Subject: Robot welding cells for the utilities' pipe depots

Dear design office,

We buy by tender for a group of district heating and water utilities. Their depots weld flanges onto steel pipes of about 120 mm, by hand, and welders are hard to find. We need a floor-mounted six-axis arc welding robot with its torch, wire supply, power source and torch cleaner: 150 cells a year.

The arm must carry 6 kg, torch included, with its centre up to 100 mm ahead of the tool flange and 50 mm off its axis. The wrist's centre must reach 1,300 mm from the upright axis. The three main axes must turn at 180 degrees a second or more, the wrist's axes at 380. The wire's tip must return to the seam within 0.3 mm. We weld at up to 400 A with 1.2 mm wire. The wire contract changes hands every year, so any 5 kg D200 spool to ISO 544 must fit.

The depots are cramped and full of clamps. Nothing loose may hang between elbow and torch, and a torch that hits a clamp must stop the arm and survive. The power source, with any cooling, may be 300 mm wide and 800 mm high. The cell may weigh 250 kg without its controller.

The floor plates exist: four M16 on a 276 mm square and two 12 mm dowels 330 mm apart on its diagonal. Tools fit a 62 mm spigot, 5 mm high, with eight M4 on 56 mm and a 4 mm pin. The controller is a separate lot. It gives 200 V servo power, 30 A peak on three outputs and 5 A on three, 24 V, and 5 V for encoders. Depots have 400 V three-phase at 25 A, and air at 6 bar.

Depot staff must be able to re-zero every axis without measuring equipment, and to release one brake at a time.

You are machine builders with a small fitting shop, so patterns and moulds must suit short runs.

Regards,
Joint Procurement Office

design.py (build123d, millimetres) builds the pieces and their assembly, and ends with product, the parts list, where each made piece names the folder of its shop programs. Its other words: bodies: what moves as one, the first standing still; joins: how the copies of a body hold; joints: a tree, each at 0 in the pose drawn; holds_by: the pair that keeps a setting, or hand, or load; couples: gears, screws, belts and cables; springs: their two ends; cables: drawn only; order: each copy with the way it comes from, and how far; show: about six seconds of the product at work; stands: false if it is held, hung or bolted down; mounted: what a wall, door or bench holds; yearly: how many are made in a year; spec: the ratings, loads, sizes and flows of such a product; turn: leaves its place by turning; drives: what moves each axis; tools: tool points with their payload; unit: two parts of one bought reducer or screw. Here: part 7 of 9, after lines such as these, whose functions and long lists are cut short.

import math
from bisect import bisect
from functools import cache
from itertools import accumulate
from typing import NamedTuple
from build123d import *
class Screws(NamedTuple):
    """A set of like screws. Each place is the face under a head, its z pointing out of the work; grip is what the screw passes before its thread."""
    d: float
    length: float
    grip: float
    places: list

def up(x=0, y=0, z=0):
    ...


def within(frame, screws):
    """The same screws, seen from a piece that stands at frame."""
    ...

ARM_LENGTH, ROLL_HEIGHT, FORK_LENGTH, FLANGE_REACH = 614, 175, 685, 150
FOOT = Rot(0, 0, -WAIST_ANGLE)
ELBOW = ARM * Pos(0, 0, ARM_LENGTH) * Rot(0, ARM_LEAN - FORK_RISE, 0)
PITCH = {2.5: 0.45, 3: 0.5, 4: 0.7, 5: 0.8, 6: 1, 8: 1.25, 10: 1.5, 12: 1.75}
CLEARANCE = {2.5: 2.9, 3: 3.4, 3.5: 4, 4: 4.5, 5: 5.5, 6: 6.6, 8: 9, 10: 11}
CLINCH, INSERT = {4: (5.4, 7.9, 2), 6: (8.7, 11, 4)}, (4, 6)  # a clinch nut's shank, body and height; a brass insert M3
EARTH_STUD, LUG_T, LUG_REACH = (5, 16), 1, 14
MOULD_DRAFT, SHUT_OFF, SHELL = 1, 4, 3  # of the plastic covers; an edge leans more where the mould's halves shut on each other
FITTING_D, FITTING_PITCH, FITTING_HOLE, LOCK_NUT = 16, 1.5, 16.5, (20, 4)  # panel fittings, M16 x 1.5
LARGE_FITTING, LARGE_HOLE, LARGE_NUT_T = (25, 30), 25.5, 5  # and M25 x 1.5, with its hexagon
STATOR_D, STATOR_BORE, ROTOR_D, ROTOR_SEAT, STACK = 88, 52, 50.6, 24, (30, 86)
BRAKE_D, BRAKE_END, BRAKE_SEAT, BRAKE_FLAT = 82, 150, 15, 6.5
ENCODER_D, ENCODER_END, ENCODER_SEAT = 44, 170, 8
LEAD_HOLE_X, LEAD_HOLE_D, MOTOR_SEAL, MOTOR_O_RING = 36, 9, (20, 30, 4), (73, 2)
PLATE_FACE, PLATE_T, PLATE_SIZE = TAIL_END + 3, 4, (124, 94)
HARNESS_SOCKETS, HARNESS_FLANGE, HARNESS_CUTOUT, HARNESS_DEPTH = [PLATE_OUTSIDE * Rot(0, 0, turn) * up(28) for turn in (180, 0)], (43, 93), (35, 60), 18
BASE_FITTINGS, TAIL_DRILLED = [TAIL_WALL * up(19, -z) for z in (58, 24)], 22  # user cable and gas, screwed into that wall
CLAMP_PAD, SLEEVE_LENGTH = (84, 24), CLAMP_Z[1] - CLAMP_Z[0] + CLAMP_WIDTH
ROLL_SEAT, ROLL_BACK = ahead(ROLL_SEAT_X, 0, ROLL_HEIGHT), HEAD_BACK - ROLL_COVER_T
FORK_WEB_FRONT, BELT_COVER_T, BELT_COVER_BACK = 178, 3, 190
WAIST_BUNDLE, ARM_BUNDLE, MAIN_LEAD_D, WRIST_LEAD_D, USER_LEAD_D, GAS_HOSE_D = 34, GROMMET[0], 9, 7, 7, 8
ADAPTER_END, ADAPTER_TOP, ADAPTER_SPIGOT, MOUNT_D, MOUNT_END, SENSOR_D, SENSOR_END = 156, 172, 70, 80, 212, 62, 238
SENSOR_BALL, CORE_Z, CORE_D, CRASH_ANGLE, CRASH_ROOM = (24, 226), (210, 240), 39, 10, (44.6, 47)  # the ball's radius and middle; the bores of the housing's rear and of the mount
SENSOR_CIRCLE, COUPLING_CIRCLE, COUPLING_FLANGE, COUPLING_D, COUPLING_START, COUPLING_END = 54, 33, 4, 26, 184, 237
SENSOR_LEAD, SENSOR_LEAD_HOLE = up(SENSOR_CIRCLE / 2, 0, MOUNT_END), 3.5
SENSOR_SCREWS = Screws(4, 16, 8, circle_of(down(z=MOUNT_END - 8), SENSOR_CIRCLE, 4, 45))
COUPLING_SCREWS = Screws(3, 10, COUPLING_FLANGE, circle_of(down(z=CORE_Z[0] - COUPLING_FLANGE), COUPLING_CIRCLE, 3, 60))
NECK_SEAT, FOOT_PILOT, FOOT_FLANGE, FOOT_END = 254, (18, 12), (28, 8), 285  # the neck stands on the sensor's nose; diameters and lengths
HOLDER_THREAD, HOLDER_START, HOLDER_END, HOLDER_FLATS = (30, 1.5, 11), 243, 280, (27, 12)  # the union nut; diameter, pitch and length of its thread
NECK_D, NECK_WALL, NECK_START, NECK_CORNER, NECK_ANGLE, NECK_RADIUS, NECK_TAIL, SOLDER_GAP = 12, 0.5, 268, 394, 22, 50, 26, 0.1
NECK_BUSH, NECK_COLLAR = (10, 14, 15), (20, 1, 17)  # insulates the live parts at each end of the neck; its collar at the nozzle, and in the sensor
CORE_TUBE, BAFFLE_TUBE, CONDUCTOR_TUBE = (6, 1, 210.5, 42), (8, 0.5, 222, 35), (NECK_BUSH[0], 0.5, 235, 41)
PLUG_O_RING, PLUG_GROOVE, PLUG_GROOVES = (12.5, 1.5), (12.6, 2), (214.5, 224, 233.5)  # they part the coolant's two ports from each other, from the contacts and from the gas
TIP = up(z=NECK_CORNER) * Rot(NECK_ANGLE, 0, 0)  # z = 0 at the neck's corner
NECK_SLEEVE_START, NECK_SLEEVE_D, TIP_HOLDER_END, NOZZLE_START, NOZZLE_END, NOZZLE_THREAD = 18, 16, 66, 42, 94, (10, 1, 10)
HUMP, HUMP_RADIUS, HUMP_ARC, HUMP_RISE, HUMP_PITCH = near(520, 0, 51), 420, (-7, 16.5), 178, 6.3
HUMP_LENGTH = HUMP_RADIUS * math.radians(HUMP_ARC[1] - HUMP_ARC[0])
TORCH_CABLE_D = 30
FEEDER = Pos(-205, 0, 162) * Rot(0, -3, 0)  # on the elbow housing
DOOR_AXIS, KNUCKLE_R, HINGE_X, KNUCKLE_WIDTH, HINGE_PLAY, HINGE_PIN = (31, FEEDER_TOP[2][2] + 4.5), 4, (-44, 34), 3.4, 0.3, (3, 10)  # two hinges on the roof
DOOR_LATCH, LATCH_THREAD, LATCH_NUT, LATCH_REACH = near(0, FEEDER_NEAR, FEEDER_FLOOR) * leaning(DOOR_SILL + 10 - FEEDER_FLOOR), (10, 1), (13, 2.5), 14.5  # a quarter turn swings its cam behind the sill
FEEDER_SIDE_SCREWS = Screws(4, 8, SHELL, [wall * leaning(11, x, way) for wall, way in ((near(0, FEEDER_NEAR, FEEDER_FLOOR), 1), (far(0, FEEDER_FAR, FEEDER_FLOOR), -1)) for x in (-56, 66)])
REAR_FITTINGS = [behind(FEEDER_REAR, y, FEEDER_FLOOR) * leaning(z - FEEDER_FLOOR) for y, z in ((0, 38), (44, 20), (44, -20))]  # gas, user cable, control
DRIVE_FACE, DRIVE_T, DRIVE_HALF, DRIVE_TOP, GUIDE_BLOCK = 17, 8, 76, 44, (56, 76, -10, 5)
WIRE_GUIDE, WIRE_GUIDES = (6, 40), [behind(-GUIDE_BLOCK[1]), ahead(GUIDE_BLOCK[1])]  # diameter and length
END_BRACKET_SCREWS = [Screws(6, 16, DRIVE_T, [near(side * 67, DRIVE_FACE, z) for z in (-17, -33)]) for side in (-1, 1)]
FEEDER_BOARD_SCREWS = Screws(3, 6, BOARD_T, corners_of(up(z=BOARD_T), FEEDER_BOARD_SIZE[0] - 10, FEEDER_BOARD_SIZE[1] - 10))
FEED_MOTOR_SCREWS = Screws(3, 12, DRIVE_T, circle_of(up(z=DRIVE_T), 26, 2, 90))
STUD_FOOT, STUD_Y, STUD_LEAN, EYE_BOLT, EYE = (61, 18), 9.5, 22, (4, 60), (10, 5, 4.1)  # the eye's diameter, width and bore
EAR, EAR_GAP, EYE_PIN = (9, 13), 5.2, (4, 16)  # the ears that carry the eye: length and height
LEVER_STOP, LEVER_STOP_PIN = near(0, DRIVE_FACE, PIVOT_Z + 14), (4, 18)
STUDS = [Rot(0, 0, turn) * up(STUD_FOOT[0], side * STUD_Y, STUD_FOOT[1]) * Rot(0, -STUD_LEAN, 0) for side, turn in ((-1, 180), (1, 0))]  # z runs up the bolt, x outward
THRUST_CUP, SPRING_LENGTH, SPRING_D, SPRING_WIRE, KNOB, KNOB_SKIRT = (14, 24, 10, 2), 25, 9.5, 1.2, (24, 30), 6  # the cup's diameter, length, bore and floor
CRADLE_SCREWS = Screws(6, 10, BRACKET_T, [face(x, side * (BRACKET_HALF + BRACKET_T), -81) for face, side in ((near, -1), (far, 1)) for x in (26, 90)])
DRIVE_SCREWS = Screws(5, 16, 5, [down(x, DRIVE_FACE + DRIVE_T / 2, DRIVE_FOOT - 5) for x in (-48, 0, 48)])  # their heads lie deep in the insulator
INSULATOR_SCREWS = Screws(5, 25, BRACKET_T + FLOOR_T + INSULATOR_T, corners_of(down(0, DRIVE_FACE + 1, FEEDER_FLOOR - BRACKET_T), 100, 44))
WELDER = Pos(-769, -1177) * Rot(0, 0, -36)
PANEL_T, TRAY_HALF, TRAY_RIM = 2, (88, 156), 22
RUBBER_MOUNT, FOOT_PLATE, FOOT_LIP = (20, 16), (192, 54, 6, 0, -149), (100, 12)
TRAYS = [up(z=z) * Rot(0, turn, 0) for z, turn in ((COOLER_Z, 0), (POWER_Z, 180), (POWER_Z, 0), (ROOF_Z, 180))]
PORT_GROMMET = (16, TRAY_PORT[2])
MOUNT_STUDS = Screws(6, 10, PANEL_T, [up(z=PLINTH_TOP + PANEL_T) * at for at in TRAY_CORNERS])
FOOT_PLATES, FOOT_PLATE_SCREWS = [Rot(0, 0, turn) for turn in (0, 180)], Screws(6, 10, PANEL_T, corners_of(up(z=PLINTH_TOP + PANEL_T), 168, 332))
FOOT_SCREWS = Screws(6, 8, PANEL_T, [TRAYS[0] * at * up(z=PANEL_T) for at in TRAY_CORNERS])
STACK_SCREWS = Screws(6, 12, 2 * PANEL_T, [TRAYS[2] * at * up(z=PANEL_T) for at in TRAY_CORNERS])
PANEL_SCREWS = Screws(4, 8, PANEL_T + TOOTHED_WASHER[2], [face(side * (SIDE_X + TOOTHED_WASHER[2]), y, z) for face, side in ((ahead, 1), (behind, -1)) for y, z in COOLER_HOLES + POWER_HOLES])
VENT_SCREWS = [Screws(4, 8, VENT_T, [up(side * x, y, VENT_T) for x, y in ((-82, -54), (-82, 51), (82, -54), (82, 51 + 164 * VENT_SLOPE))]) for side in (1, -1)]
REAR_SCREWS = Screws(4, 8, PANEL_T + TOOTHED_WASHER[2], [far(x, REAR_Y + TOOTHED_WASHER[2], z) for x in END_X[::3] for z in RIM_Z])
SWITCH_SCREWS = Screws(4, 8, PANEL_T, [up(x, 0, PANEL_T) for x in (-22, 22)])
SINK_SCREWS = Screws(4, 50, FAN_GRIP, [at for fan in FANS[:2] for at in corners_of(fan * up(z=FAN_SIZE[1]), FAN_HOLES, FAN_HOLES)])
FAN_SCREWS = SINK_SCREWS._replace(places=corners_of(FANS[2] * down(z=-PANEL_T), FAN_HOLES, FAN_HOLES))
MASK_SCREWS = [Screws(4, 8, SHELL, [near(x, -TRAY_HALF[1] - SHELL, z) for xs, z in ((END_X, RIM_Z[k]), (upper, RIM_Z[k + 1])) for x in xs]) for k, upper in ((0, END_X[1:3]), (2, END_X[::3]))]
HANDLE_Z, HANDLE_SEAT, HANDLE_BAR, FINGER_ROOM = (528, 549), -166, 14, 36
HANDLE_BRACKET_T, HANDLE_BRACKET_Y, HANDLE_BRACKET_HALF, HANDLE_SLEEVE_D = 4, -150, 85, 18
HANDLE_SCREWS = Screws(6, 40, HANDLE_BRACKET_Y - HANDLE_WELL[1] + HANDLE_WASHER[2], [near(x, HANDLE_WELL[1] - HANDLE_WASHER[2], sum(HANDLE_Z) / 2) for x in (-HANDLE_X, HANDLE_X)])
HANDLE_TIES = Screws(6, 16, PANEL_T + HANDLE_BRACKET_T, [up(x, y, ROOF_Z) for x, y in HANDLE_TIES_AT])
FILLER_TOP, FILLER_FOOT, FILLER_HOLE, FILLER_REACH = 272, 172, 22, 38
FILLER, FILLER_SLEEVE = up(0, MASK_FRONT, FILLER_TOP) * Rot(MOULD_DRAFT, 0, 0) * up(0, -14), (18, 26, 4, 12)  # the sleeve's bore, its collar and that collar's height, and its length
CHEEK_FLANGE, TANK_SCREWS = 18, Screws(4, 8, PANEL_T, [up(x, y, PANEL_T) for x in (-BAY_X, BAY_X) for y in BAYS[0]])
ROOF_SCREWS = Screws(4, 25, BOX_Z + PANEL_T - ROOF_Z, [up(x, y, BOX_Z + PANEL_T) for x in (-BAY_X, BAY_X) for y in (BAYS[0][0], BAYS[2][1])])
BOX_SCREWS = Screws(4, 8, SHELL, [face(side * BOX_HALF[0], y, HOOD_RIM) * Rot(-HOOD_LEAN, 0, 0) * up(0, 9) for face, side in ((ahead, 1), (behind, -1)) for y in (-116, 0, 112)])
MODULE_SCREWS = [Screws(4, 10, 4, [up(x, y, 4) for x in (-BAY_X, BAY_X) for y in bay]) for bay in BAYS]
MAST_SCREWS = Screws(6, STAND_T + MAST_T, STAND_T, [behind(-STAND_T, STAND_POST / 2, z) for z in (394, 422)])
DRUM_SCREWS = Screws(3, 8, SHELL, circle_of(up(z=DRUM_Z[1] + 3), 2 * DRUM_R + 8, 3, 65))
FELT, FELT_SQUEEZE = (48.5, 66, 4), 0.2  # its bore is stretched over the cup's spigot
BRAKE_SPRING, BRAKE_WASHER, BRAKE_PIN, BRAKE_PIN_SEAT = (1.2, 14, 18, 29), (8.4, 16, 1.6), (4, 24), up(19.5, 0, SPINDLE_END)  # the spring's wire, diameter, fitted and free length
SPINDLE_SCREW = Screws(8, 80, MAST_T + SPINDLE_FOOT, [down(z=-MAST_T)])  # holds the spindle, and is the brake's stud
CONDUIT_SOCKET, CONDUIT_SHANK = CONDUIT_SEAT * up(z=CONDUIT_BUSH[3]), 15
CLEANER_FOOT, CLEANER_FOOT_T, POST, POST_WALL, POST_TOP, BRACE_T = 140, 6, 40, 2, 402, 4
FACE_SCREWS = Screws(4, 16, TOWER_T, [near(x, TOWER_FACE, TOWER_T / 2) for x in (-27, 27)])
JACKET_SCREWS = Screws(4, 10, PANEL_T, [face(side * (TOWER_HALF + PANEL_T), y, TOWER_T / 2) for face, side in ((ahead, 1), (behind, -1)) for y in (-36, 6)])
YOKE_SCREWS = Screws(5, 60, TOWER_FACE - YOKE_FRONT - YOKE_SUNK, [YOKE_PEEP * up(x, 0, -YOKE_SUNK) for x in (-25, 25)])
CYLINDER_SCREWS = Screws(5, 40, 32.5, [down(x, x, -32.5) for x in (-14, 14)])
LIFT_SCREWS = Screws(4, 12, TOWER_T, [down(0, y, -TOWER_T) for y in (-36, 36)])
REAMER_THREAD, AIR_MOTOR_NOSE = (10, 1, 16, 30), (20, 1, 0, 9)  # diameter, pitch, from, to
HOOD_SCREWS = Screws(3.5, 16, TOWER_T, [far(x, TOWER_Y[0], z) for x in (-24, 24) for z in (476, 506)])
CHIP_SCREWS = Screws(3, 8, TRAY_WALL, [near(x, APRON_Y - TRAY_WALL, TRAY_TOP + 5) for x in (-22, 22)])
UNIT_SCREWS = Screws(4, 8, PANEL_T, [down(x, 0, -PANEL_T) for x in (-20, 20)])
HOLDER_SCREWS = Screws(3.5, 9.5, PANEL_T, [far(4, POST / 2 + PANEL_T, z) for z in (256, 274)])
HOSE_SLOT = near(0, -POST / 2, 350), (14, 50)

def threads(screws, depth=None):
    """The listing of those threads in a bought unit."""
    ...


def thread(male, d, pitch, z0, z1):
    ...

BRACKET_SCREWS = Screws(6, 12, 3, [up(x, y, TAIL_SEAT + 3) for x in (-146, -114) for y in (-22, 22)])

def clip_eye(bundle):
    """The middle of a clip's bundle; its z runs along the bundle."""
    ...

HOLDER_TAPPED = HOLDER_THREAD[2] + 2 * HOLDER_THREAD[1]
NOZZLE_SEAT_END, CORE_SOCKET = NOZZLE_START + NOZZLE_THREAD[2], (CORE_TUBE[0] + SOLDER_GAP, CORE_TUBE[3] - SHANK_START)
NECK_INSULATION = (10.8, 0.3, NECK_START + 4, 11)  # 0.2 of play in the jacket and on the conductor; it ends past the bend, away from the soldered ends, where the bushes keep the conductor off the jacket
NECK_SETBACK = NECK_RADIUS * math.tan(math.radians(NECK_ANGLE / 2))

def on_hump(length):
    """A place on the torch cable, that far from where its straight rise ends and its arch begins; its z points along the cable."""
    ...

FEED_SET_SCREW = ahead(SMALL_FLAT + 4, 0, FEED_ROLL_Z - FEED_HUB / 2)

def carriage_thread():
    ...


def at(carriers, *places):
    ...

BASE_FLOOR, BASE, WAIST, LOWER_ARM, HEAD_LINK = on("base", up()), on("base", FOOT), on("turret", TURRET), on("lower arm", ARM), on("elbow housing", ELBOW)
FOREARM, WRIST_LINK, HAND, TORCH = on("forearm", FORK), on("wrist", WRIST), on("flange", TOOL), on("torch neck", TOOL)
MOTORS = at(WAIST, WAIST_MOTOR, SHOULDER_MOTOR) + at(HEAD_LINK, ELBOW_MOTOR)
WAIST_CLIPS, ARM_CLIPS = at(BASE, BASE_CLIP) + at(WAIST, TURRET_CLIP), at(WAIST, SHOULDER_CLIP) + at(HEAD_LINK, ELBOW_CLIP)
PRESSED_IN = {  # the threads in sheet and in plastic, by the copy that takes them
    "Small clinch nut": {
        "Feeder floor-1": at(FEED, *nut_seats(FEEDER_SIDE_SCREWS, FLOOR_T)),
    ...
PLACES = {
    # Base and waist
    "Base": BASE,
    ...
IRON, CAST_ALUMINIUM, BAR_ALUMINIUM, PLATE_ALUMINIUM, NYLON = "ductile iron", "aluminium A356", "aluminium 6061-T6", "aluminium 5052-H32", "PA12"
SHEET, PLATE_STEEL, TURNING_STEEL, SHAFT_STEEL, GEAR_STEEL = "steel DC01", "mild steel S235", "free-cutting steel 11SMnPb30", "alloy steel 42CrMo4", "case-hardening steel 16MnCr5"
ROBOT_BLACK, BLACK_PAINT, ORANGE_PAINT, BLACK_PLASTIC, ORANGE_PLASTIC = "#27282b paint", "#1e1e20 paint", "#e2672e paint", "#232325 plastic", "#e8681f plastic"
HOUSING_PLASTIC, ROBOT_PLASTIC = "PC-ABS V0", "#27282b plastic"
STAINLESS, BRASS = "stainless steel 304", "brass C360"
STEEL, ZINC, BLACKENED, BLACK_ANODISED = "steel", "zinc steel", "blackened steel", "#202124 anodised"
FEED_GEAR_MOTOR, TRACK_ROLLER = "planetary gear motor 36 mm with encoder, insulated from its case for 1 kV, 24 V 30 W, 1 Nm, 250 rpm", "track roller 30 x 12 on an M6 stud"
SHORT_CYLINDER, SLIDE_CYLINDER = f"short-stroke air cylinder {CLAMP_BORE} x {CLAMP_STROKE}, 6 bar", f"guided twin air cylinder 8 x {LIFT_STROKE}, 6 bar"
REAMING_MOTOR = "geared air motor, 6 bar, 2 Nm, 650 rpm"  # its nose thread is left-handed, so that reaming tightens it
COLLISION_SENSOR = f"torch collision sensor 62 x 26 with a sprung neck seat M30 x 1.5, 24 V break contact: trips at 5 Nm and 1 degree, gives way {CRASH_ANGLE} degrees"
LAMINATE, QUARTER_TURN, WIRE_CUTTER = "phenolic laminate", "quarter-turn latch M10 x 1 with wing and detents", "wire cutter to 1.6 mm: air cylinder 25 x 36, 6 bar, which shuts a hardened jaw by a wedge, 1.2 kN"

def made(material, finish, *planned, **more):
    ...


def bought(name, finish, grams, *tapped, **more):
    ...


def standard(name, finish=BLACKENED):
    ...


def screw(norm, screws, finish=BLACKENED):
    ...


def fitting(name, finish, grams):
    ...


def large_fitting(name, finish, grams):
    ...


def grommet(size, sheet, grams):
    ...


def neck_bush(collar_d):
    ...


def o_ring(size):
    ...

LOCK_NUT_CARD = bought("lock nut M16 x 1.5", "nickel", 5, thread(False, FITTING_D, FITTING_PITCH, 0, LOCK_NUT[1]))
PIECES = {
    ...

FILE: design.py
    "Collision sensor": bought(COLLISION_SENSOR, BLACK_ANODISED, 190, *threads(SENSOR_SCREWS)),
    "Sensor core": bought(COLLISION_SENSOR, STEEL, 190, *threads(COUPLING_SCREWS), thread(True, *HOLDER_THREAD[:2], NECK_SEAT, CORE_Z[1])),
    "Sensor screw": screw("ISO4762", SENSOR_SCREWS),
    "Neck holder": made(BAR_ALUMINIUM, BLACK_ANODISED, thread(False, *HOLDER_THREAD[:2], HOLDER_START, HOLDER_START + HOLDER_TAPPED)),
    "Neck": made(STAINLESS, "stainless steel"),
    "Neck insulation": bought("PEEK tube {:g} x {:g}, 260 C, bent cold with the neck".format(*NECK_INSULATION), "brown plastic", 3),
    "Conductor tube": made("copper", "copper"),
    "Baffle tube": made("copper", "copper"),
    "Core tube": made("copper", "copper"),
    "Neck foot": made(STAINLESS, "stainless steel"),
    "Foot bush": neck_bush(NECK_COLLAR[2]),
    "Neck plug": made(BRASS, "brass"),
    "Plug O-ring": o_ring(PLUG_O_RING),
    "Neck sleeve": made(STAINLESS, "stainless steel"),
    "Tip bush": neck_bush(NECK_COLLAR[0]),
    "Cable coupling": bought("insulated torch cable end with a neck socket of 15: contact lamellas for 500 A, gas, two self-closing coolant ports", BLACK_PLASTIC, 130),
    "Coupling screw": screw("ISO4762", COUPLING_SCREWS),
    "Tip holder": made("copper", "copper", thread(True, *NOZZLE_THREAD[:2], NOZZLE_SEAT_END, CONDUCTOR_TUBE[3])),
    "Contact tip": bought("contact tip M6 x 8, for 1.2 mm wire", "copper", 9, thread(True, 6, 1, TIP_HOLDER_END, TIP_HOLDER_END - 7)),
    "Gas nozzle": bought("insulated gas nozzle 19 x 52, M10 x 1", "nickel", 42, thread(False, *NOZZLE_THREAD[:2], NOZZLE_START, NOZZLE_SEAT_END)),
    "Torch sleeve": bought("slit corrugated sleeve NW 29, on the torch cable", BLACK_PLASTIC, 25, material="PA6"),
    # Wire feeder
    "Feeder bracket": made(PLATE_STEEL, ROBOT_BLACK),
    "Bracket screw": screw("ISO4762", BRACKET_SCREWS),
    "Feeder cradle": made(PLATE_STEEL, ROBOT_BLACK),
    "Cradle screw": screw("ISO7380", CRADLE_SCREWS, ZINC),
    "Feeder floor": made(PLATE_ALUMINIUM, BLACK_PAINT),
    "Feeder case": made(HOUSING_PLASTIC, "#2d2d30 plastic"),
    "Feeder side screw": screw("ISO7380", FEEDER_SIDE_SCREWS, ZINC),
    "Keypad": bought("membrane keypad with two keys, self-adhesive", "#3a3a3c plastic", 2),
    "Feeder door": made("PC", "clear"),
    "Hinge pin": standard("ISO2338 {}x{}".format(*HINGE_PIN), STEEL),
    "Door latch": bought(QUARTER_TURN, BLACK_PLASTIC, 3, thread(True, *LATCH_THREAD, -SHELL + 1, LATCH_NUT[1] + 0.5)),
    "Latch cam": bought(QUARTER_TURN, BLACK_PLASTIC, 3),
    "Latch nut": bought("panel nut M10 x 1", BLACKENED, 1.3, thread(False, *LATCH_THREAD, 0, LATCH_NUT[1])),
    "Feeder board": made("FR4", "green plastic"),
    "Feeder board screw": screw("ISO4762", FEEDER_BOARD_SCREWS),
    "Wire inlet": fitting("quick coupling M16 with flats, insulated, for wire conduit", "nickel", 110),
    "Gas valve": fitting("gas solenoid valve M16, 24 V 6 W", "brass", 120),
    "Control socket": fitting("circular panel socket M16 with its plug, 7 poles, 48 V 10 A", BLACK_PLASTIC, 40),
    "Weld socket": large_fitting("insulated weld cable socket M25 with its plug, 70 to 95 mm2, 500 A", BLACK_PLASTIC, 260),
    "Angled weld socket": fitting("weld cable socket M16 with flats and its angled plug, insulated, 500 A", BLACK_PLASTIC, 150),
    "Torch connector": fitting("central torch connector M16 with flats and its plug, insulated, 500 A", BLACK_PLASTIC, 380),
    "Feeder lock nut": LOCK_NUT_CARD,
    "Valve nut": LOCK_NUT_CARD,
    "Inlet bracket": made(PLATE_ALUMINIUM, "aluminium"),
    "Outlet bracket": made("copper", "nickel"),
    "End bracket screw": screw("ISO7380", END_BRACKET_SCREWS[0]),
    "Drive insulator": made(LAMINATE, "brown plastic"),
    "Insulator screw": screw("ISO7380", INSULATOR_SCREWS),
    "Insulator nut": standard("ISO4032 M5", ZINC),
    "Drive plate": made(BAR_ALUMINIUM, "#4a4a4d paint", *threads(Screws(4, 0, 0, STUDS), 12)),
    "Drive plate screw": screw("ISO7380", DRIVE_SCREWS),
    "Centre guide": bought("intermediate wire guide, snap-in, for 1.2 mm wire", ORANGE_PLASTIC, 2, material="acetal (POM)"),
    "Wire guide": bought("wire guide {} x {} with a steel insert, for 1.2 mm wire".format(*WIRE_GUIDE), "#c9c9c6 plastic", 2, material="acetal (POM)"),
    "Feed motor": bought(FEED_GEAR_MOTOR, ZINC, 330, *threads(FEED_MOTOR_SCREWS)),
    "Feed motor shaft": bought(FEED_GEAR_MOTOR, STEEL, 60),
    "Feed motor screw": screw("ISO4762", FEED_MOTOR_SCREWS),
    "Feed roll": bought("feed roll 30 x 12, vee groove for 1.2 mm wire, hardened", STEEL, 58, {**thread(False, 3, 0.5, 0, 0), "from": list(FEED_SET_SCREW.position), "to": list((FEED_SET_SCREW * up(z=-3.5)).position)}),
    "Feed roll screw": standard("ISO4026 M3x4"),
    "Rear lever": made(BAR_ALUMINIUM, BLACK_ANODISED),
    "Front lever": made(BAR_ALUMINIUM, BLACK_ANODISED),
    "Pivot screw": bought("shoulder screw ISO 7379, 6 x 10, M5", ZINC, 6, thread(True, 5, 0.8, 0, -DRIVE_T)),
    "Lever stop pin": standard("ISO2338 {}x{}".format(*LEVER_STOP_PIN), STEEL),
    "Roll stud": bought(TRACK_ROLLER, BLACKENED, 16, thread(True, 6, 1, 0, -8)),
    "Pressure roll": bought(TRACK_ROLLER, STEEL, 45),
    "Pressure stud": bought("eye bolt DIN 444 B, M4 x 60", ZINC, 8, thread(True, EYE_BOLT[0], PITCH[EYE_BOLT[0]], EYE_BOLT[1] - 24, EYE_BOLT[1])),
    "Eye pin": standard("ISO2338 {}x{}".format(*EYE_PIN), STEEL),
    "Thrust cup": made("acetal (POM)", BLACK_PLASTIC),
    "Pressure spring": made("spring steel", BLACKENED),
    "Pressure knob": bought("grip knob 24 x 30 with skirt, M4", ORANGE_PLASTIC, 15, thread(False, EYE_BOLT[0], PITCH[EYE_BOLT[0]], KNOB_SKIRT, KNOB[1] - 4)),
    # Power source
    "Plinth": made(PLATE_STEEL, BLACK_PAINT),
    "Foot plate": made(SHEET, BLACK_PAINT),
    "Foot plate screw": screw("ISO7380", FOOT_PLATE_SCREWS, ZINC),
    "Rubber mount": bought("rubber mount 20 x 16, M6 stud and socket", "black rubber", 16, thread(True, 6, 1, 0, -MOUNT_STUDS.length), thread(False, 6, 1, RUBBER_MOUNT[1], RUBBER_MOUNT[1] - 8), material="rubber"),
    "Mount bolt": screw("ISO4762", FOOT_SCREWS, ZINC),
    "Tray": made(SHEET, ZINC),
    "Stack screw": screw("ISO4762", STACK_SCREWS),
    "Stack nut": standard("ISO4032 M6", ZINC),
    "Cooler panel": made(SHEET, ORANGE_PAINT),
    "Power panel": made(SHEET, ORANGE_PAINT),
    "Panel screw": screw("ISO7380", PANEL_SCREWS),
    "Toothed washer": bought("toothed lock washer DIN 6798 A 4.3", BLACKENED, 0.2),
    "Vent": made(HOUSING_PLASTIC, BLACK_PLASTIC),
    "Far vent": made(HOUSING_PLASTIC, BLACK_PLASTIC),
    "Vent screw": screw("ISO7380", VENT_SCREWS[0]),
    "Rear panel": made(SHEET, BLACK_PAINT),
    "Rear screw": screw("ISO7380", REAR_SCREWS),
    "Coolant coupling": fitting("coolant quick coupling M16 with its plug", "brass", 50),
    "Flow switch": bought("coolant flow switch with thermostat, M16 x 1.5, 24 V: opens under 0.8 l/min and over 70 C", "brass", 120, thread(False, FITTING_D, FITTING_PITCH, 0, 10)),
    "Mains gland": large_fitting("cable gland M25", BLACK_PLASTIC, 22),
    "Mains switch": bought("rotary mains switch with circuit breaker, three poles, 400 V 25 A", BLACK_PLASTIC, 260, *threads(SWITCH_SCREWS)),
    "Switch screw": screw("ISO7380", SWITCH_SCREWS),
    "Welder lock nut": LOCK_NUT_CARD,
    "Large lock nut": bought("lock nut M25 x 1.5", "nickel", 10, thread(False, LARGE_FITTING[0], FITTING_PITCH, 0, LARGE_NUT_T)),
    "Fan": bought("fan 92 x 38, 24 V 26 W, 300 m3/h, 385 Pa", BLACK_PLASTIC, 250),
    "Fan screw": screw("ISO4762", FAN_SCREWS),
    "Fan nut": standard("ISO4032 M4", ZINC),
    "Bulkhead": made(SHEET, ZINC),
    "Inverter": bought("inverter power stage with rectifier, heat sink and its thermostat, 3 x 400 V, 16 kVA", BLACK_ANODISED, 3600, *threads(within(TRAYS[2] * up(z=PANEL_T), SINK_SCREWS))),
    "Transformer": bought("high-frequency welding transformer with output diodes, 400 A", "copper", 4200),
    "Choke": bought("welding output choke, 400 A", "copper", 1900),
    "Coolant tank": made("HDPE", "white plastic"),
    "Tank cheek": made(SHEET, ZINC),
    "Tank screw": screw("ISO7380", TANK_SCREWS),
    "Tank nipple": bought("push-in tank grommet 10 mm with a nipple for 8 mm hose, EPDM", "black rubber", 2, material="rubber EPDM"),
    "Coolant pump": bought("coolant pump 24 V 40 W, 2 l/min at 3 bar", BLACK_PLASTIC, 900),
    "Radiator": bought("radiator with a shroud for a 92 mm fan, 1 kW", "aluminium", 800),
    "Module screw": screw("ISO7380", MODULE_SCREWS[0]),
    "Cooler mask": made(HOUSING_PLASTIC, BLACK_PLASTIC),
    "Power mask": made(HOUSING_PLASTIC, BLACK_PLASTIC),
    "Control panel": bought("membrane panel with a power key and two lamps, self-adhesive, 24 V", "#3a3a3c plastic", 3),
    "Deck grommet": grommet(PORT_GROMMET, 2 * PANEL_T, 2),
    "Roof grommet": grommet(PORT_GROMMET, PANEL_T, 2),
    "Mask screw": screw("ISO4762", MASK_SCREWS[0]),
    "Priming key": bought("round membrane key 12 mm, self-adhesive, 24 V", BLACK_PLASTIC, 0.5),
    "Filler sleeve": bought(f"flanged rubber sleeve {FILLER_SLEEVE[0]} x {FILLER_HOLE} x {FILLER_SLEEVE[3]}, EPDM", "black rubber", 3, material="rubber EPDM"),
    "Filler cap": bought("vented push-in filler cap for an 18 mm neck", ORANGE_PLASTIC, 18, material="TPE"),
    "Handle": made(NYLON, ORANGE_PLASTIC),
    "Handle screw": screw("ISO4762", HANDLE_SCREWS),
    "Handle washer": standard("ISO7089 M6"),
    "Handle sleeve": bought(f"spacer sleeve {CLEARANCE[6]} x {HANDLE_SLEEVE_D} x {HANDLE_BRACKET_Y - HANDLE_SEAT}", ZINC, 28),
    "Handle bracket": made(PLATE_STEEL, ZINC),
    "Handle tie screw": screw("ISO4762", HANDLE_TIES),
    "Handle tie nut": standard("ISO4032 M6", ZINC),
    "Roof": made(SHEET, BLACK_PAINT),
    "Roof spacer": bought("spacer sleeve 4.5 x 8 x 16", ZINC, 4),
    "Box floor": made(SHEET, BLACK_PAINT),
    "Roof screw": screw("ISO4762", ROOF_SCREWS),
    "Robot interface": bought("fieldbus interface between welder and robot controller, 24 V 15 W", ZINC, 600),
    "Interface screw": screw("ISO7380", MODULE_SCREWS[1]),
    "Interface hood": made(HOUSING_PLASTIC, "#333033 plastic"),
    "Hood screw": screw("ISO7380", BOX_SCREWS),
    # Spool stand
    "Stand foot": made(PLATE_STEEL, BLACK_PAINT),
    "Stand post": made(PLATE_STEEL, BLACK_PAINT),
    "Post cap": bought("ribbed plug for square tube 50 x 3", BLACK_PLASTIC, 12, material="LDPE"),
    "Stand mast": made(PLATE_STEEL, BLACK_PAINT),
    "Mast screw": screw("ISO4762", MAST_SCREWS, ZINC),
    "Conduit socket": bought("panel coupling M16 for wire conduit", "brass", 55, thread(True, FITTING_D, FITTING_PITCH, 0, -CONDUIT_SHANK)),
    "Conduit bush": bought("insulating shoulder bush for M16, polyamide", BLACK_PLASTIC, 1),
    "Conduit washer": bought("insulating washer for M16, polyamide", BLACK_PLASTIC, 1),
    "Conduit nut": LOCK_NUT_CARD,
    "Spool cover": made(HOUSING_PLASTIC, "#353335 plastic"),
    "Spool lid": made(HOUSING_PLASTIC, "#353335 plastic"),
    "Lid screw": screw("ISO7380", DRUM_SCREWS),
    "Spindle": made("acetal (POM)", BLACK_PLASTIC),
    "Spindle screw": screw("ISO4017", SPINDLE_SCREW, ZINC),
    "Spool": bought("wire spool D200 with 5 kg of 1.2 mm wire", "copper", 5300, prop=True),
    "Brake felt": bought("felt ring {} x {} x {}".format(*FELT), "grey felt", 2, material="felt"),
    "Brake cup": made("acetal (POM)", BLACK_PLASTIC),
    "Brake pin": standard("ISO2338 {}x{}".format(*BRAKE_PIN)),
    "Brake spring": made("spring steel", BLACKENED),
    "Brake washer": standard("ISO7089 M8", ZINC),
    "Brake nut": standard("ISO7040 M8", ZINC),
    # Torch cleaner
    "Cleaner foot": made(PLATE_STEEL, BLACK_PAINT),
    "Cleaner post": made(PLATE_STEEL, BLACK_PAINT),
    "Slot grommet": grommet(HOSE_SLOT[1], POST_WALL, 2),
    "Brace": made(PLATE_STEEL, BLACK_PAINT),
    "Head floor": made(PLATE_STEEL, BLACK_PAINT),
    "Head lid": made(PLATE_STEEL, ZINC),
    "Face plate": made(PLATE_ALUMINIUM, "aluminium"),
    "Face screw": screw("ISO7380", FACE_SCREWS, ZINC),
    "Jacket": made(SHEET, "#2e2e31 paint"),
    "Side cover": made(SHEET, "#2e2e31 paint"),
    "Jacket screw": screw("ISO7380", JACKET_SCREWS, ZINC),
    "Clamp yoke": made("steel C45", ZINC),
    "Yoke screw": screw("ISO4762", YOKE_SCREWS),
    "Clamp cylinder": bought(SHORT_CYLINDER, "aluminium", 105),
    "Clamp rod": bought(SHORT_CYLINDER, STEEL, 50),
    "Cylinder screw": screw("ISO4762", CYLINDER_SCREWS),
    "Lift body": bought(SLIDE_CYLINDER, "aluminium", 110, *threads(LIFT_SCREWS, 4.8)),
    "Lift carriage": bought(SLIDE_CYLINDER, "aluminium", 45, carriage_thread()),
    "Lift screw": screw("ISO4762", LIFT_SCREWS),
    "Air motor": bought(REAMING_MOTOR, "#e3c51c paint", 300, thread(True, *AIR_MOTOR_NOSE)),
    "Air motor spindle": bought(REAMING_MOTOR, STEEL, 90, thread(True, *REAMER_THREAD)),
    "Reamer": bought("nozzle reamer 11 x 8.8, hardened, M10 x 1", STEEL, 28, thread(False, *REAMER_THREAD)),
    "Reamer hood": made(NYLON, "#2e2e31 plastic"),
    "Reamer hood screw": screw("TAPPING", HOOD_SCREWS),
    "Chip tray": made(NYLON, BLACK_PLASTIC),
    "Chip tray screw": screw("ISO7380", CHIP_SCREWS, ZINC),

    "Sprayer": bought("anti-spatter sprayer with nozzle cup, 6 bar", "#3a383a paint", 600, *threads(UNIT_SCREWS)),
    "Valve block": bought("block of four 5/2 air valves, 24 V 4 W, 1/4 NPT", BLACK_PAINT, 340, *threads(UNIT_SCREWS)),
    "Wire cutter": bought(WIRE_CUTTER, ZINC, 380, *threads(UNIT_SCREWS)),
    "Cutter jaw": bought(WIRE_CUTTER, STEEL, 30),
    "Unit screw": screw("ISO7380", UNIT_SCREWS),
    "Bottle holder": made(SHEET, BLACK_PAINT),
    "Holder screw": screw("TAPPING", HOLDER_SCREWS, ZINC),
    "Bottle": bought("bottle of anti-spatter fluid, 150 ml", "white plastic", 170),
    # Threads in sheet and plastic
    "Small clinch nut": standard("CLINCH M4", ZINC),
    "Large clinch nut": standard("CLINCH M6", ZINC),
    "Insert": standard(f"INSERT M3x{INSERT[1]}", "brass"),
}


# ================================================================ Order of assembly. A way is given in the frame of the first piece named; share (k, n) takes the k-th of n like sets.
OUT, BACK, ALL = (0, 0, 1), (0, 0, -1), (0, 1)


def numbers(name, share):
    count = len(PLACES[name]) // share[1]
    return range(share[0] * count, (share[0] + 1) * count)


def direction(frame, way=OUT):
    return [round(v, 6) for v in (frame * Pos(*way)).position - frame.position]


def put(names, way=OUT, travel=60, share=ALL):
    names = [names] if isinstance(names, str) else names
    frame = PLACES[names[0]][numbers(names[0], share)[0]][1]
    return [{"put": [f"{name}-{n + 1}" for name in names for n in numbers(name, share)], "from": direction(frame, way), "travel": travel}]


def some(name, copies, way=OUT, travel=60):
    return [{"put": [f"{name}-{n + 1}" for n in copies], "from": direction(PLACES[name][copies[0]][1], way), "travel": travel}]


def by_way(name, copies, frame, *moves):
    """Several straight moves in that frame, from its place outward."""
    return [{"put": [f"{name}-{n + 1}" for n in copies], "path": [direction(frame, move) for move in moves]}]


def each(names, way=OUT, travel=60, sets=None):
    count = sets or len(PLACES[names if isinstance(names, str) else names[0]])
    return [step for k in range(count) for step in put(names, way, travel, (k, count))]


def rings(bearing):
    return [bearing + " outer ring", bearing + " inner ring"]


def wound(name):
    return [{"put": [name + "-1"], "in_place": "wound"}]


def slid(copy, tube):
    return [{"put": [copy], "along": tube}]


def in_turn(*lists):
    return [step for some in lists for step in some]


def group(title, by, way, travel, *lists, share=ALL):
    """What is built aside first, and then comes in the way of the piece named by."""
    title += f" {share[0] + 1}" * (share != ALL)
    return [{"group": title, "steps": in_turn(*lists)}, {**put(by, way, travel, share)[0], "put": ["@" + title]}]


NUTS = [(f"{name}-{n + 1}", owner, PLACES[name][n][1]) for name, owners in PRESSED_IN.items() for n, owner in enumerate(owner for owner, seats in owners.items() for _ in seats)]


def with_nuts(name, way=OUT, travel=60, share=ALL):
    """A piece goes in with its clinch nuts or inserts."""
    sides = {}
    for nut, owner, frame in NUTS:
        if owner == f"{name}-{share[0] + 1}":
            sides.setdefault(tuple(direction(frame)), []).append(nut)
    return group(f"{name.lower()} with nuts", name, way, travel, put(name, share=share), [{"put": nuts, "from": list(side), "travel": 10} for side, nuts in sides.items()], share=share)


def earth_point(k):
    return in_turn(put("Earth stud", BACK, 20, (k, 3)), put("Earth lug", OUT, 20, (k, 3)), put("Earth nut", OUT, 20, (k, 3)))


def harness_clip(name, k, screw):
    """The k-th of two like clips, and its screw. It is drawn tight when the harness has been pulled in."""
    return in_turn(put(name, OUT, 12, (k, 2)), some("Clip screw", [screw], OUT, 14))


def main_motor(k):
    one = {"share": (k, 3)}
    return in_turn(
        group("motor", "Motor housing", OUT, 200,
              put("Motor housing", **one), put("Stator", OUT, 100, **one), put("Stator pin", BACK, 20, **one), put("Front shield", BACK, **one), put("Front tie screw", **one), put("Motor seal", BACK, **one),
              group("rotor", "Motor shaft", OUT, 160, put("Motor shaft", **one), put("Rotor", OUT, 150, **one), put(rings("Front bearing"), BACK, **one), put(rings("Rear bearing"), OUT, 80, **one), **one),
              put("Preload spring", OUT, 80, **one), put("Rear shield", OUT, 80, **one), put("Rear tie screw", **one), put("Motor earth lug", **one), put("Motor earth screw", **one),
              put(["Brake", "Brake disc"], **one), put("Brake screw", **one), put(["Encoder", "Encoder disc"], **one), put("Encoder screw", **one), put("Encoder set screw", OUT, 30, **one),
              group("motor cap", "Motor cap", OUT, 80, put("Motor cap", **one), put("Motor lock nut", OUT, 30, **one), put("Motor socket", **one), **one),
              put("Motor cap screw", OUT, 90, **one), put("Key", (1, 0, 0), **one), put("Motor O-ring", BACK, **one),
              *([put("Joint input gear", BACK, share=(k - 1, 2)), put("Input gear screw", share=(k - 1, 2))] if k else [put("Waist pinion", BACK), put("Pinion washer"), put("Pinion screw")]), **one),
        put("Motor screw", OUT, 200, **one), put("Motor plug", OUT, 20, **one))


def joint_reducer(k):
    one = {"share": (k, 2)}
    return in_turn(put("Joint O-ring", **one), put(["Joint case", "Joint output"], OUT, 80, **one), put("Case screw", **one), put("Output O-ring", **one))


def wrist_motor(k, axis):
    one = {"share": (k, 2)}
    return in_turn(
        group(f"{axis.lower()} drive", f"{axis} motor", OUT, 180, put([f"{axis} motor", f"{axis} motor shaft"]), put("Motor plate", **one), put("Wrist motor screw", **one), put("Motor pulley", **one), put("Pulley screw", share=(k, 4))),
        wound(f"{axis} belt"), put("Motor plate screw", **one), put("Servo plug", share=(k + 1, 3)))


ARM_ORDER = in_turn(
    put("Turret"), put("Guide seal", BACK, 120), put("Waist O-ring", BACK),
    group("waist reducer", "Waist case", BACK, 120, put(["Waist case", "Waist carrier", "Waist sleeve"]), put("Centre wheel"), put("Wheel screw")),
    put("Waist case screw"), put("Stop pin"), put("Stop bush"), some("Grease plug", [0, 1]), put("Carrier O-ring", BACK), put("Base", BACK, 80), put("Carrier screw", OUT, 140),
    group("guide tube", "Guide tube", BACK, 290, put("Guide tube"), put("Guide O-ring", OUT, 190)), put("Guide screw", OUT, 120), put("Base standoff"), harness_clip("Waist clip", 0, 0),
    put("User socket"), put("Gas union"), put("Battery box"), put("Battery box screw"),
    group("connector plate", "Harness socket", OUT, 150, put("Connector plate"), put("Board shelf", (1, 0, 0)), earth_point(0), put("Harness socket"), put("Socket screw"),
          put("Board spacer", OUT, 20, (0, 2)), put("Base board", OUT, 10), put("Board screw", OUT, 10)), put("Plate screw"),
    with_nuts("Clip bracket", OUT, 40), put("Clip bracket screw"), harness_clip("Waist clip", 1, 1), put("Turret standoff"), harness_clip("Arm clip", 0, 2),
    main_motor(0), joint_reducer(0), main_motor(1), put("Lower arm", (0, -1, 0)), put("Output screw", share=(0, 2)),
    group("elbow", "Elbow housing", (0, 1, 0), 80, put("Elbow housing"), put("Chamber gland"), put("Elbow standoff"), harness_clip("Arm clip", 1, 3), joint_reducer(1), main_motor(2),
          group("roll reducer", "Roll case", OUT, 100, put(["Roll case", "Roll output", "Roll wave generator"]), put("Roll tube", OUT, 100), put("Roll pulley", BACK), put("Roll pulley screw")), put("Roll case screw"),
          group("roll drive", "Roll motor", BACK, 50, put(["Roll motor", "Roll motor shaft"]), put("Roll motor plate", (1, 0, 0)), put("Roll motor screw", OUT, 130), put("Roll motor pulley"), put("Roll motor pulley screw")),
          put("Roll plate washer", OUT, 20), put("Roll plate screw", OUT, 30), wound("Roll belt"), put("Roll cover", (-1, 0, 0), 20), put("Roll cover screw", OUT, 30), put("Servo plug", share=(0, 3)), put("Manifold"), put("Manifold screw")),
    put("Output screw", share=(1, 2)), some("Grease plug", [2, 3]), some("Grease plug", [4, 5]),
    *[group("window cover", "Window cover", OUT, 40, put("Window cover", share=(k, 2)), put("Grommet", share=(k, 2)), put("Hose clip", BACK, 20, (k, 2)), share=(k, 2)) for k in range(2)], put("Window screw", OUT, 20),
    put("Fork", (1, 0, 0)), put("Fork screw", OUT, 50), each("Prong clip", OUT, 20), each("Prong clip screw", OUT, 20),
    group("wrist", "Wrist body", (1, 0, 0), 120, put("Wrist body"),
          group("side shaft", "Side shaft", OUT, 130, put("Side shaft"), put(rings("Side front bearing"), BACK, 110), put("Side shaft clip", (-1, 0, 0), 20), put(rings("Side rear bearing"), BACK), put("Mitre gear", BACK, share=(1, 2)), put("Mitre pin", share=(1, 2))),
          put("Retainer screw"), put("Liner seal"),
          group("flange", "Tool flange", OUT, 60, put("Flange housing"), put("Flange seal"), put(rings("Flange bearing"), BACK), group("tool flange", "Tool flange", OUT, 60, put("Tool flange"), put("Tool pin")), put("Flange gear", BACK), put("Flange liner"), put("Flange gear screw")), put("Housing screw"), some("Grease plug", [6])),
    put(["Bend case", "Bend output", "Bend wave generator"]), put("Bend case screw"), put("Wrist screw"),
    group("trunnion", "Trunnion", OUT, 80, put("Trunnion"), put(rings("Trunnion bearing"), BACK),
          group("cross shaft", "Cross shaft", BACK, 60, put("Cross shaft"), put("Mitre shim"), put(rings("Cross bearing"), share=(0, 2)), put("Mitre gear", BACK, share=(0, 2)), put("Mitre pin", share=(0, 2))),
          put(rings("Cross bearing"), share=(1, 2)), put("Twist pulley"), put("Pulley screw", share=(3, 4))),
    put("Trunnion screw"), put("Bend pulley"), put("Pulley screw", OUT, 14, (2, 4)), wrist_motor(0, "Bend"), wrist_motor(1, "Twist"),
    put("Belt cover"), put("Far cover", BACK), each("Belt cover screw", sets=2), each("Wrist cap"), each("Wrist cap screw", sets=2),
    put("Hose sleeve", (0, -1, 0)), put("Sleeve clamp"), put("Clamp screw"),
    put("Torch adapter"), put("Tool screw"), put("Torch pin", share=(0, 3)),
    group("torch", "Torch mount", OUT, 60, put("Torch mount"), put("Torch pin", share=(1, 3)), put(["Collision sensor", "Sensor core"]), put("Sensor screw", OUT, 80), put("Cable coupling", BACK, 90), put("Coupling screw", OUT, 70)),
    each("Mount screw"),
    # The neck's tubes, its insulation and its jacket are slid over one another while they are straight, filled with wax and bent as one. Only then do bushes, plug and tip holder go on, each along its own straight leg
    group("neck", "Neck", OUT, 60, put("Core tube"), slid("Baffle tube-1", "Core tube-1"), slid("Conductor tube-1", "Core tube-1"), slid("Neck insulation-1", "Core tube-1"),
          [{"group": "neck jacket", "steps": in_turn(put("Neck"), put("Neck holder", BACK, 80), put("Neck foot", BACK, 80), put("Neck sleeve"))}],
          slid("@neck jacket", "Core tube-1"), put("Torch pin", BACK, share=(2, 3)), put("Foot bush", BACK), put("Neck plug", BACK), put("Tip holder"),
          put("Tip bush", BACK), *[put("Plug O-ring", BACK, 40, (k, 3)) for k in (2, 1, 0)]),
    put("Contact tip"), put("Gas nozzle"), put("Torch sleeve"))

FEEDER_ORDER = in_turn(
    with_nuts("Feeder bracket", (-1, 0, 0.2), 40), put("Bracket screw"),
    group("feeder", "Feeder case", OUT, 40, put("Drive plate"), put("Centre guide"), each("Wire guide"), each(["Feed motor", "Feed motor shaft"], BACK), put("Feed motor screw"), put("Feed roll"), each("Feed roll screw", OUT, 8),
          put("Lever stop pin"), *[group(name.lower(), name, OUT, 40, put(name), put(["Roll stud", "Pressure roll"], share=(k, 2))) for k, name in ((1, "Front lever"), (0, "Rear lever"))],
          put("Pivot screw"), by_way("Pressure stud", range(2), ELBOW * FEEDER, (0, -40, 0)), each("Eye pin", OUT, 30), each("Thrust cup"), each("Pressure spring"), each("Pressure knob"), put("Board spacer", share=(1, 2)), put("Feeder board"), put("Feeder board screw"),
          put("Drive insulator", BACK), put("Drive plate screw"), with_nuts("Feeder floor", BACK), put("Feeder cradle", BACK), put("Insulator screw"),
          *[by_way("Insulator nut", pair, ELBOW * FEEDER, (0, 0, 12), (0, side * 70, 0)) for pair, side in (((0, 2), 1), ((1, 3), -1))],
          group("feeder cover", "Feeder case", OUT, 160, put("Feeder case"), each("Keypad"), [{"put": ["Gas valve-1"], "path": [direction(ELBOW * FEEDER * REAR_FITTINGS[0], (0, 0, -60)), direction(ELBOW * FEEDER, (0, 0, -120))]}],
                put("Valve nut"), *[put("Control socket", share=(k, 5)) for k in range(3)], *[put("Feeder lock nut", OUT, 55, (k, 6)) for k in range(3)],
                with_nuts("Inlet bracket", BACK, 120), with_nuts("Outlet bracket", BACK, 120), put("Wire inlet"), put("Angled weld socket"), put("Torch connector"), *[put("Feeder lock nut", OUT, 55, (k, 6)) for k in range(3, 6)]),
          each("Feeder side screw"), by_way("End bracket screw", range(4), ELBOW * FEEDER, (0, -45, 0), (0, 0, 140)),
          [{"group": "door", "steps": in_turn(put("Feeder door"), put(["Door latch", "Latch cam"], BACK, 30), put("Latch nut", OUT, 20))},
           {**by_way("Feeder door", [0], ELBOW * FEEDER, (0, 0, 6), (0, -90, 90))[0], "put": ["@door"]}], each("Hinge pin", OUT, 40)),
    each("Cradle screw", sets=2))

WELDER_ORDER = in_turn(
    with_nuts("Plinth"), put("Foot plate"), put("Foot plate screw"), put("Rubber mount"), with_nuts("Tray", share=(0, 4)), put("Mount bolt"),
    group("tank", "Coolant tank", OUT, 60, put("Coolant tank"), put("Tank nipple", OUT, 20)), each("Tank cheek", OUT, 170), put("Tank screw", OUT, 170), put("Coolant pump"), put("Radiator"), some("Module screw", range(8), OUT, 170),
    group("rear panel", "Rear panel", (0, 1, 0), 60, put("Rear panel"), put("Fan", share=(2, 3)), put("Fan screw", share=(2, 3)), put("Fan nut"), put("Weld socket"), put("Control socket", share=(3, 5)), put("Control socket", share=(4, 5)),
          put("Coolant coupling"), put("Mains gland"), put("Welder lock nut"), put("Flow switch"), put("Large lock nut"), earth_point(1), put("Mains switch", BACK), put("Switch screw")),
    group("power deck", "Transformer", (0, -1, 0), 360, with_nuts("Tray", share=(2, 4)), earth_point(2), with_nuts("Tray", share=(1, 4)), put("Stack screw"), put("Stack nut"), put("Deck grommet"), put("Inverter"), put("Transformer"), put("Choke"), some("Module screw", range(8, 20)),
          by_way("Bulkhead", [0], WELDER, (0, -9, 0), (0, 0, 290)), some("Fan", [0, 1]), some("Fan screw", range(8))),
    group("top tray", "Handle bracket", OUT, 60, with_nuts("Tray", share=(3, 4)), with_nuts("Handle bracket", BACK), put("Handle tie screw"), put("Handle tie nut")),
    some("Toothed washer", range(len(PANEL_SCREWS.places), len(PLACES["Toothed washer"]))), put("Rear screw"),
    with_nuts("Cooler panel", share=(0, 2)), with_nuts("Cooler panel", BACK, share=(1, 2)), put("Power panel", share=(0, 2)), put("Power panel", BACK, share=(1, 2)),
    *[some("Toothed washer", numbers("Panel screw", (k, 2))) for k in range(2)], each("Panel screw", sets=2), put("Vent"), put("Far vent"), each("Vent screw", sets=2),
    put("Cooler mask", (0, -1, 0)), put("Power mask", (0, -1, 0)), put("Mask screw"), put("Control panel"), put("Priming key"),
    put("Handle sleeve", BACK), put("Handle", (0, -1, 0)), put("Handle washer"), put("Handle screw"), put("Filler sleeve", OUT, 20), put("Filler cap", OUT, 20),
    put("Roof grommet", share=(0, 2)), put("Roof spacer"), put("Roof"), put("Roof grommet", share=(1, 2)), with_nuts("Box floor"), put("Roof screw"), put("Robot interface"), put("Interface screw"), put("Interface hood"), each("Hood screw"))

STAND_ORDER = in_turn(
    put("Stand foot"), put("Stand post"), put("Post cap", OUT, 20), put("Stand mast", (1, 0, 0)), put("Mast screw", OUT, 70), put("Conduit bush"), put("Conduit socket"), put("Conduit washer", OUT, 20), put("Conduit nut", OUT, 20),
    with_nuts("Spool cover"), put("Spindle"), put("Spindle screw", OUT, 90), put("Brake pin"), put("Spool", OUT, 70),
    group("brake cup", "Brake cup", OUT, 60, put("Brake cup"), put("Brake felt", BACK)), put("Brake spring"), put("Brake washer"), put("Brake nut"), put("Spool lid"), put("Lid screw"))

CLEANER_ORDER = in_turn(
    put("Cleaner foot"), put("Cleaner post"), each("Brace", (1, 0, 1)), put("Head floor"),
    group("cleaner front", "Face plate", (0, -1, 0), 60, put("Face plate"), put(["Clamp cylinder", "Clamp rod"], BACK), put("Cylinder screw"), put("Clamp yoke", (0, -1, 0)), put("Yoke screw"),
          put(["Lift body", "Lift carriage"]), put("Lift screw"), put(["Air motor", "Air motor spindle"], BACK, 100), with_nuts("Reamer hood", (0, -1, 0), 80), put("Reamer hood screw"), put("Reamer", OUT, 130)),
    put("Head lid"), put("Face screw"), put("Chip tray", (0, -1, 0)), put("Chip tray screw"),
    group("cleaner back", "Jacket", (0, 1, 0), 100, put("Jacket"), put("Sprayer"), put("Valve block"), some("Unit screw", range(4))),
    group("cleaner side", "Side cover", (-1, 0, 0), 60, put("Side cover"), put(["Wire cutter", "Cutter jaw"]), some("Unit screw", (4, 5))), each("Jacket screw", sets=4),
    put("Slot grommet"), put("Bottle holder", (0, 1, 0)), put("Holder screw"), put("Bottle", OUT, 55))


# ================================================================ Cables and hoses. A way is a list of (body, point).
def along(carrier, *points):
    (body, frame), = carrier
    return [(body, (frame * Pos(*point)).position) for point in points]


def leaving(name, copy, *points):
    """A way in the frame of a plug or fitting."""
    return along(PLACES[name][copy:copy + 1], *points)


def headings(way):
    """At each point, the tangent of the circle through it and its neighbours."""
    chords = [b - a for (_, a), (_, b) in zip(way, way[1:])]
    return [(a * (b.length / a.length) + b * (a.length / b.length)).normalized() for a, b in zip(chords[:1] + chords, chords + chords[-1:])]


def strand(way, across, radius, angle):
    """One of the cables that lie in a ring round a way; across points to angle 0 where the way starts."""
    side, points = Vector(across), []
    for (body, point), heading in zip(way, headings(way)):
        side = (side - heading * side.dot(heading)).normalized()
        points.append((body, point + side.rotate(Axis((0, 0, 0), heading), angle) * radius))
    return points


def cable(d, finish, *ways):
    """Where it lies on the floor, it runs level."""
    way = in_turn(*ways)
    level = [Vector(heading.X, heading.Y).normalized() if point.Z <= d / 2 else heading for (_, point), heading in zip(way, headings(way))]
    return {"d": d, "finish": finish, "through": [[body, [round(v, 2) for v in point], [round(v, 4) for v in heading]] for (body, point), heading in zip(way, level)]}


RUBBER, BLUE, RED, GREEN_YELLOW = "#1c1c1e rubber", "#1d8fe0 plastic", "#c0281e plastic", "#8cb82a plastic"

def through_clip(clip, bundle, way=1):
    """Straight through a clip's eye."""
    return along(at([clip], clip_eye(bundle)), *[(0, 0, way * z) for z in (-12, -8, 8, 12)])


def through_window(k, way):
    """Straight through a grommet and its neck: out of the lower arm's window, or into it."""
    return leaving("Grommet", k, *[(0, 0, z) for z in (-14, -10, 2, 6)[::way]])


# The arm's harness lies in a loop under the base's deck, so that the connector plate can be drawn out. It twists in the waist's guide tube, between a clip on the base and one on the turret.
# A bight behind the turret, from a clip to the lower arm's first grommet, takes up the shoulder's swing; another, from the second grommet to a clip, takes up the elbow's
WAIST_WAY = in_turn(
    along(BASE, (-130, 4, 32), (-66, 44, 26), (4, 84, 24), (76, 50, 24), (94, -12, 26)), through_clip(WAIST_CLIPS[0], WAIST_BUNDLE),
    along(BASE, (22, -82, 27), (-4, -50, 36), (0, -12, 64), (0, 0, 100), (0, 0, 120)), along(WAIST, (0, 0, 270)), through_clip(WAIST_CLIPS[1], WAIST_BUNDLE))
ARM_WAY = in_turn(
    along(WAIST, (6, 16, 348), (16, 52, 367)), through_clip(ARM_CLIPS[0], ARM_BUNDLE),
    along(WAIST, (10, 144, 365), (-16, 174, 340), (-32, 180, 294), (12, 180, 252), (58, 174, 298), (52, 152, 384), (44, 118, 462), (36, 68, 524)),
    along(LOWER_ARM, (17, -10, 170)), through_window(0, -1), along(LOWER_ARM, (19, -101, 202), (20, -101, 245), (20, -101, 300), (21, -101, 355), (22, -101, 398)), through_window(1, 1),
    along(LOWER_ARM, (24, -12, 408), (26, 14, 360), (28, 50, 316), (30, 100, 326), (32, 114, 382), (38, 98, 446)), through_clip(ARM_CLIPS[1], ARM_BUNDLE, -1))


def up_the_waist(d, angle):
    """One of the leads that lie round the inside of the waist's clips."""
    return strand(WAIST_WAY[::-1], direction(FOOT, (1, 0, 0)), (WAIST_BUNDLE - d) / 2, -angle)[::-1]


def up_the_arm(d, waist_angle, arm_angle):
    return up_the_waist(d, waist_angle) + strand(ARM_WAY, direction(FOOT, (1, 0, 0)), (ARM_BUNDLE - d) / 2, arm_angle)


def from_socket(k, height):
    """Out of the back of a harness socket."""
    return along(BASE, *[(SOCKET_BACK + x, HARNESS_SOCKETS[k].position.Y, height) for x in (0, 20)])


def into_main_plug(k):
    return leaving("Motor plug", k, (0, -34, 10), (0, -22, 10))


def into_servo_plug(k):
    return leaving("Servo plug", k, (0, -26, 19), (0, -16, 19))


def into_lug(k):
    return leaving("Earth lug", k, (0, -LUG_REACH - 3, 2), (0, -LUG_REACH, 2))


def through_the_roll(y):
    return along(HEAD_LINK, (72, y + 34, 56), (18, y + 29, 78), (-3, y + 14, 120), (32, y, 157), (ROLL_BACK, y, 157.5)) + along(FOREARM, (FORK_WEB_FRONT, y, -17.5), (196, y, -17))


SOCKET_BACK = PLATE_FACE - PLATE_T + HARNESS_DEPTH
HARNESS = [
    cable(MAIN_LEAD_D, RUBBER, from_socket(0, 44), up_the_waist(MAIN_LEAD_D, 135), into_main_plug(0)),
    cable(MAIN_LEAD_D, RUBBER, from_socket(0, 34), up_the_waist(MAIN_LEAD_D, 90), along(WAIST, (18, 12, 350), (40, 46, 392), (88, 84, 392)), into_main_plug(1)),
    cable(MAIN_LEAD_D, RUBBER, from_socket(0, 24), up_the_arm(MAIN_LEAD_D, 45, 240), along(HEAD_LINK, (102, 90, 44), (88, 132, 74)), into_main_plug(2)),
    cable(WRIST_LEAD_D, RUBBER, from_socket(1, 25), up_the_arm(WRIST_LEAD_D, 0, 0), along(HEAD_LINK, (80, 80, 56), (20, 114, 76)), into_servo_plug(0)),
    cable(WRIST_LEAD_D, RUBBER, from_socket(1, 34), up_the_arm(WRIST_LEAD_D, 270, 60), through_the_roll(11), through_clip(PLACES["Prong clip"][0], WRIST_LEAD_D, -1), into_servo_plug(1)),
    cable(WRIST_LEAD_D, RUBBER, from_socket(1, 43), up_the_arm(WRIST_LEAD_D, 180, 120), through_the_roll(-11), through_clip(PLACES["Prong clip"][1], WRIST_LEAD_D), into_servo_plug(2)),
    cable(USER_LEAD_D, RUBBER, leaving("User socket", 0, (0, 0, -16), (0, 0, -24)), along(BASE, (-224, 34, 40)), up_the_arm(USER_LEAD_D, 315, 300),
          along(HEAD_LINK, (56, 62, 64), (-100, 66, 56), (-240, 64, 30), (-286, 56, 28), (-300, 50, 56), (-320, 54, 84), (-380, 56, 106), (-418, 50, 142)), leaving("Control socket", 0, (0, 0, 52), (0, 0, 45))),
    cable(GAS_HOSE_D, RUBBER, leaving("Gas union", 0, (0, 0, -22), (0, 0, -26)), along(BASE, (-222, 26, 14)), up_the_arm(GAS_HOSE_D, 225, 180),
          along(HEAD_LINK, (54, 52, 72), (-100, 66, 70), (-240, 68, 70), (-290, 60, 74), (-334, 16, 88), (-378, -12, 112), (-406, -18, 156)), leaving("Gas valve", 0, (0, 0, -40), (0, 0, -32))),
    *[cable(3, GREEN_YELLOW, into_lug(0)[::-1], along(BASE, (-290, side * 2, 54), (-286, side * 11, 62))) for side in (1, -1)],  # earth, to both sockets
    cable(5, RUBBER, along(BASE, (SOCKET_BACK, -16, 34), (-274, -13, 35)), leaving("Base board", 0, (-43, 3, 20), (-42, 0, 10))),  # the brakes' supply and their six returns, to the base board
    *[cable(2.5, RUBBER, leaving("Base board", 0, (x, 24, 8), (x + 8, 23, 18 + k), (60, 18, 20 + 2 * k)), along(BASE, (-130, -8, 44 - 3 * k))) for k, x in enumerate(range(34, -27, -12))],  # from it to the cores of the six brakes
    cable(3, RUBBER, leaving("Base board", 0, (24, -20, 8), (34, -16, 20)), along(BASE, (-140, 8, 44))),  # and to the encoders' back-up cores
    cable(3, RUBBER, leaving("Battery box", 0, (0, 0, 0), (0, 0, -TAIL_DRILLED)), along(BASE, (-214, 36, 48)), leaving("Base board", 0, (-2, -20, 15), (-2, -20, 8)))]  # from the battery box

MOTOR_LEADS = [  # from each main motor's socket to its winding, its brake, its encoder and its earth lug
    cable(d, RUBBER, along([motor], *way)) for motor in MOTORS for d, way in (
        (5, [(40, 0, 160), (LEAD_HOLE_X, 0, 146), (LEAD_HOLE_X, 0, 136), (LEAD_HOLE_X, 0, STACK[1] + 9)]), (3, [(39, -4, 164), (32, -9, 158), (30, -12, BRAKE_END)]), (4, [(39, 0, 167), (ENCODER_D / 2, 0, 165)]))] + [
    cable(3, GREEN_YELLOW, leaving("Motor earth lug", k, (0, -LUG_REACH, 2), (-0.6, -LUG_REACH - 8, 5)), along([motor], (41.5, 8, 136), (40, 6, 150), (39, 4, 162))) for k, motor in enumerate(MOTORS)]

TORCH_WAY = [(196, 7), *[(at.position.X, at.position.Z) for at in map(on_hump, (-HUMP_RISE - 10, -HUMP_RISE, -10, 0, HUMP_LENGTH / 2, HUMP_LENGTH - 10, HUMP_LENGTH))]]
PACKAGE_END = (-20, 300, 24)


def through_sleeve(k):
    return leaving("Hose sleeve", k, *[(0, 0, z) for z in (-12, 0, SLEEVE_LENGTH, SLEEVE_LENGTH + 12)])


def into_fitting(name, copy, reach):
    return leaving(name, copy, (0, 0, reach + 8), (0, 0, reach))


def through_the_neck(start, end):
    bend = NECK_CORNER - NECK_SETBACK
    return along(TORCH, *[(0, 0, z) for z in (start, bend - 2, bend)], *[(TIP * up(z=z)).position for z in (NECK_SETBACK, NECK_SETBACK + 2, end)])


WELDING_LEADS = [
    # torch cable with its liner, gas and coolant
    cable(TORCH_CABLE_D, RUBBER, leaving("Torch connector", 0, (0, 0, 132)), along(HEAD_LINK, (ROLL_BACK, 0, ROLL_HEIGHT + 2)), along(FOREARM, *[(x, 0, z) for x, z in TORCH_WAY]),
          along(WRIST_LINK, (60, 0, 3)), along(HAND, (0, 0, FLANGE_REACH)), along(TORCH, (0, 0, COUPLING_START))),
    cable(2.5, RUBBER, into_fitting("Control socket", 2, 45)[::-1], along(HEAD_LINK, (10, 21, 202), (44, 21, 182), (ROLL_BACK, 20, ROLL_HEIGHT)), along(FOREARM, *[(x, 19, z) for x, z in TORCH_WAY]),
          along(WRIST_LINK, (60, 19, 0)), along(HAND, (19, 0, FLANGE_REACH), (20, 0, ADAPTER_TOP)), along(at(HAND, SENSOR_LEAD), (0, 0, -14), (0, 0, 0))),
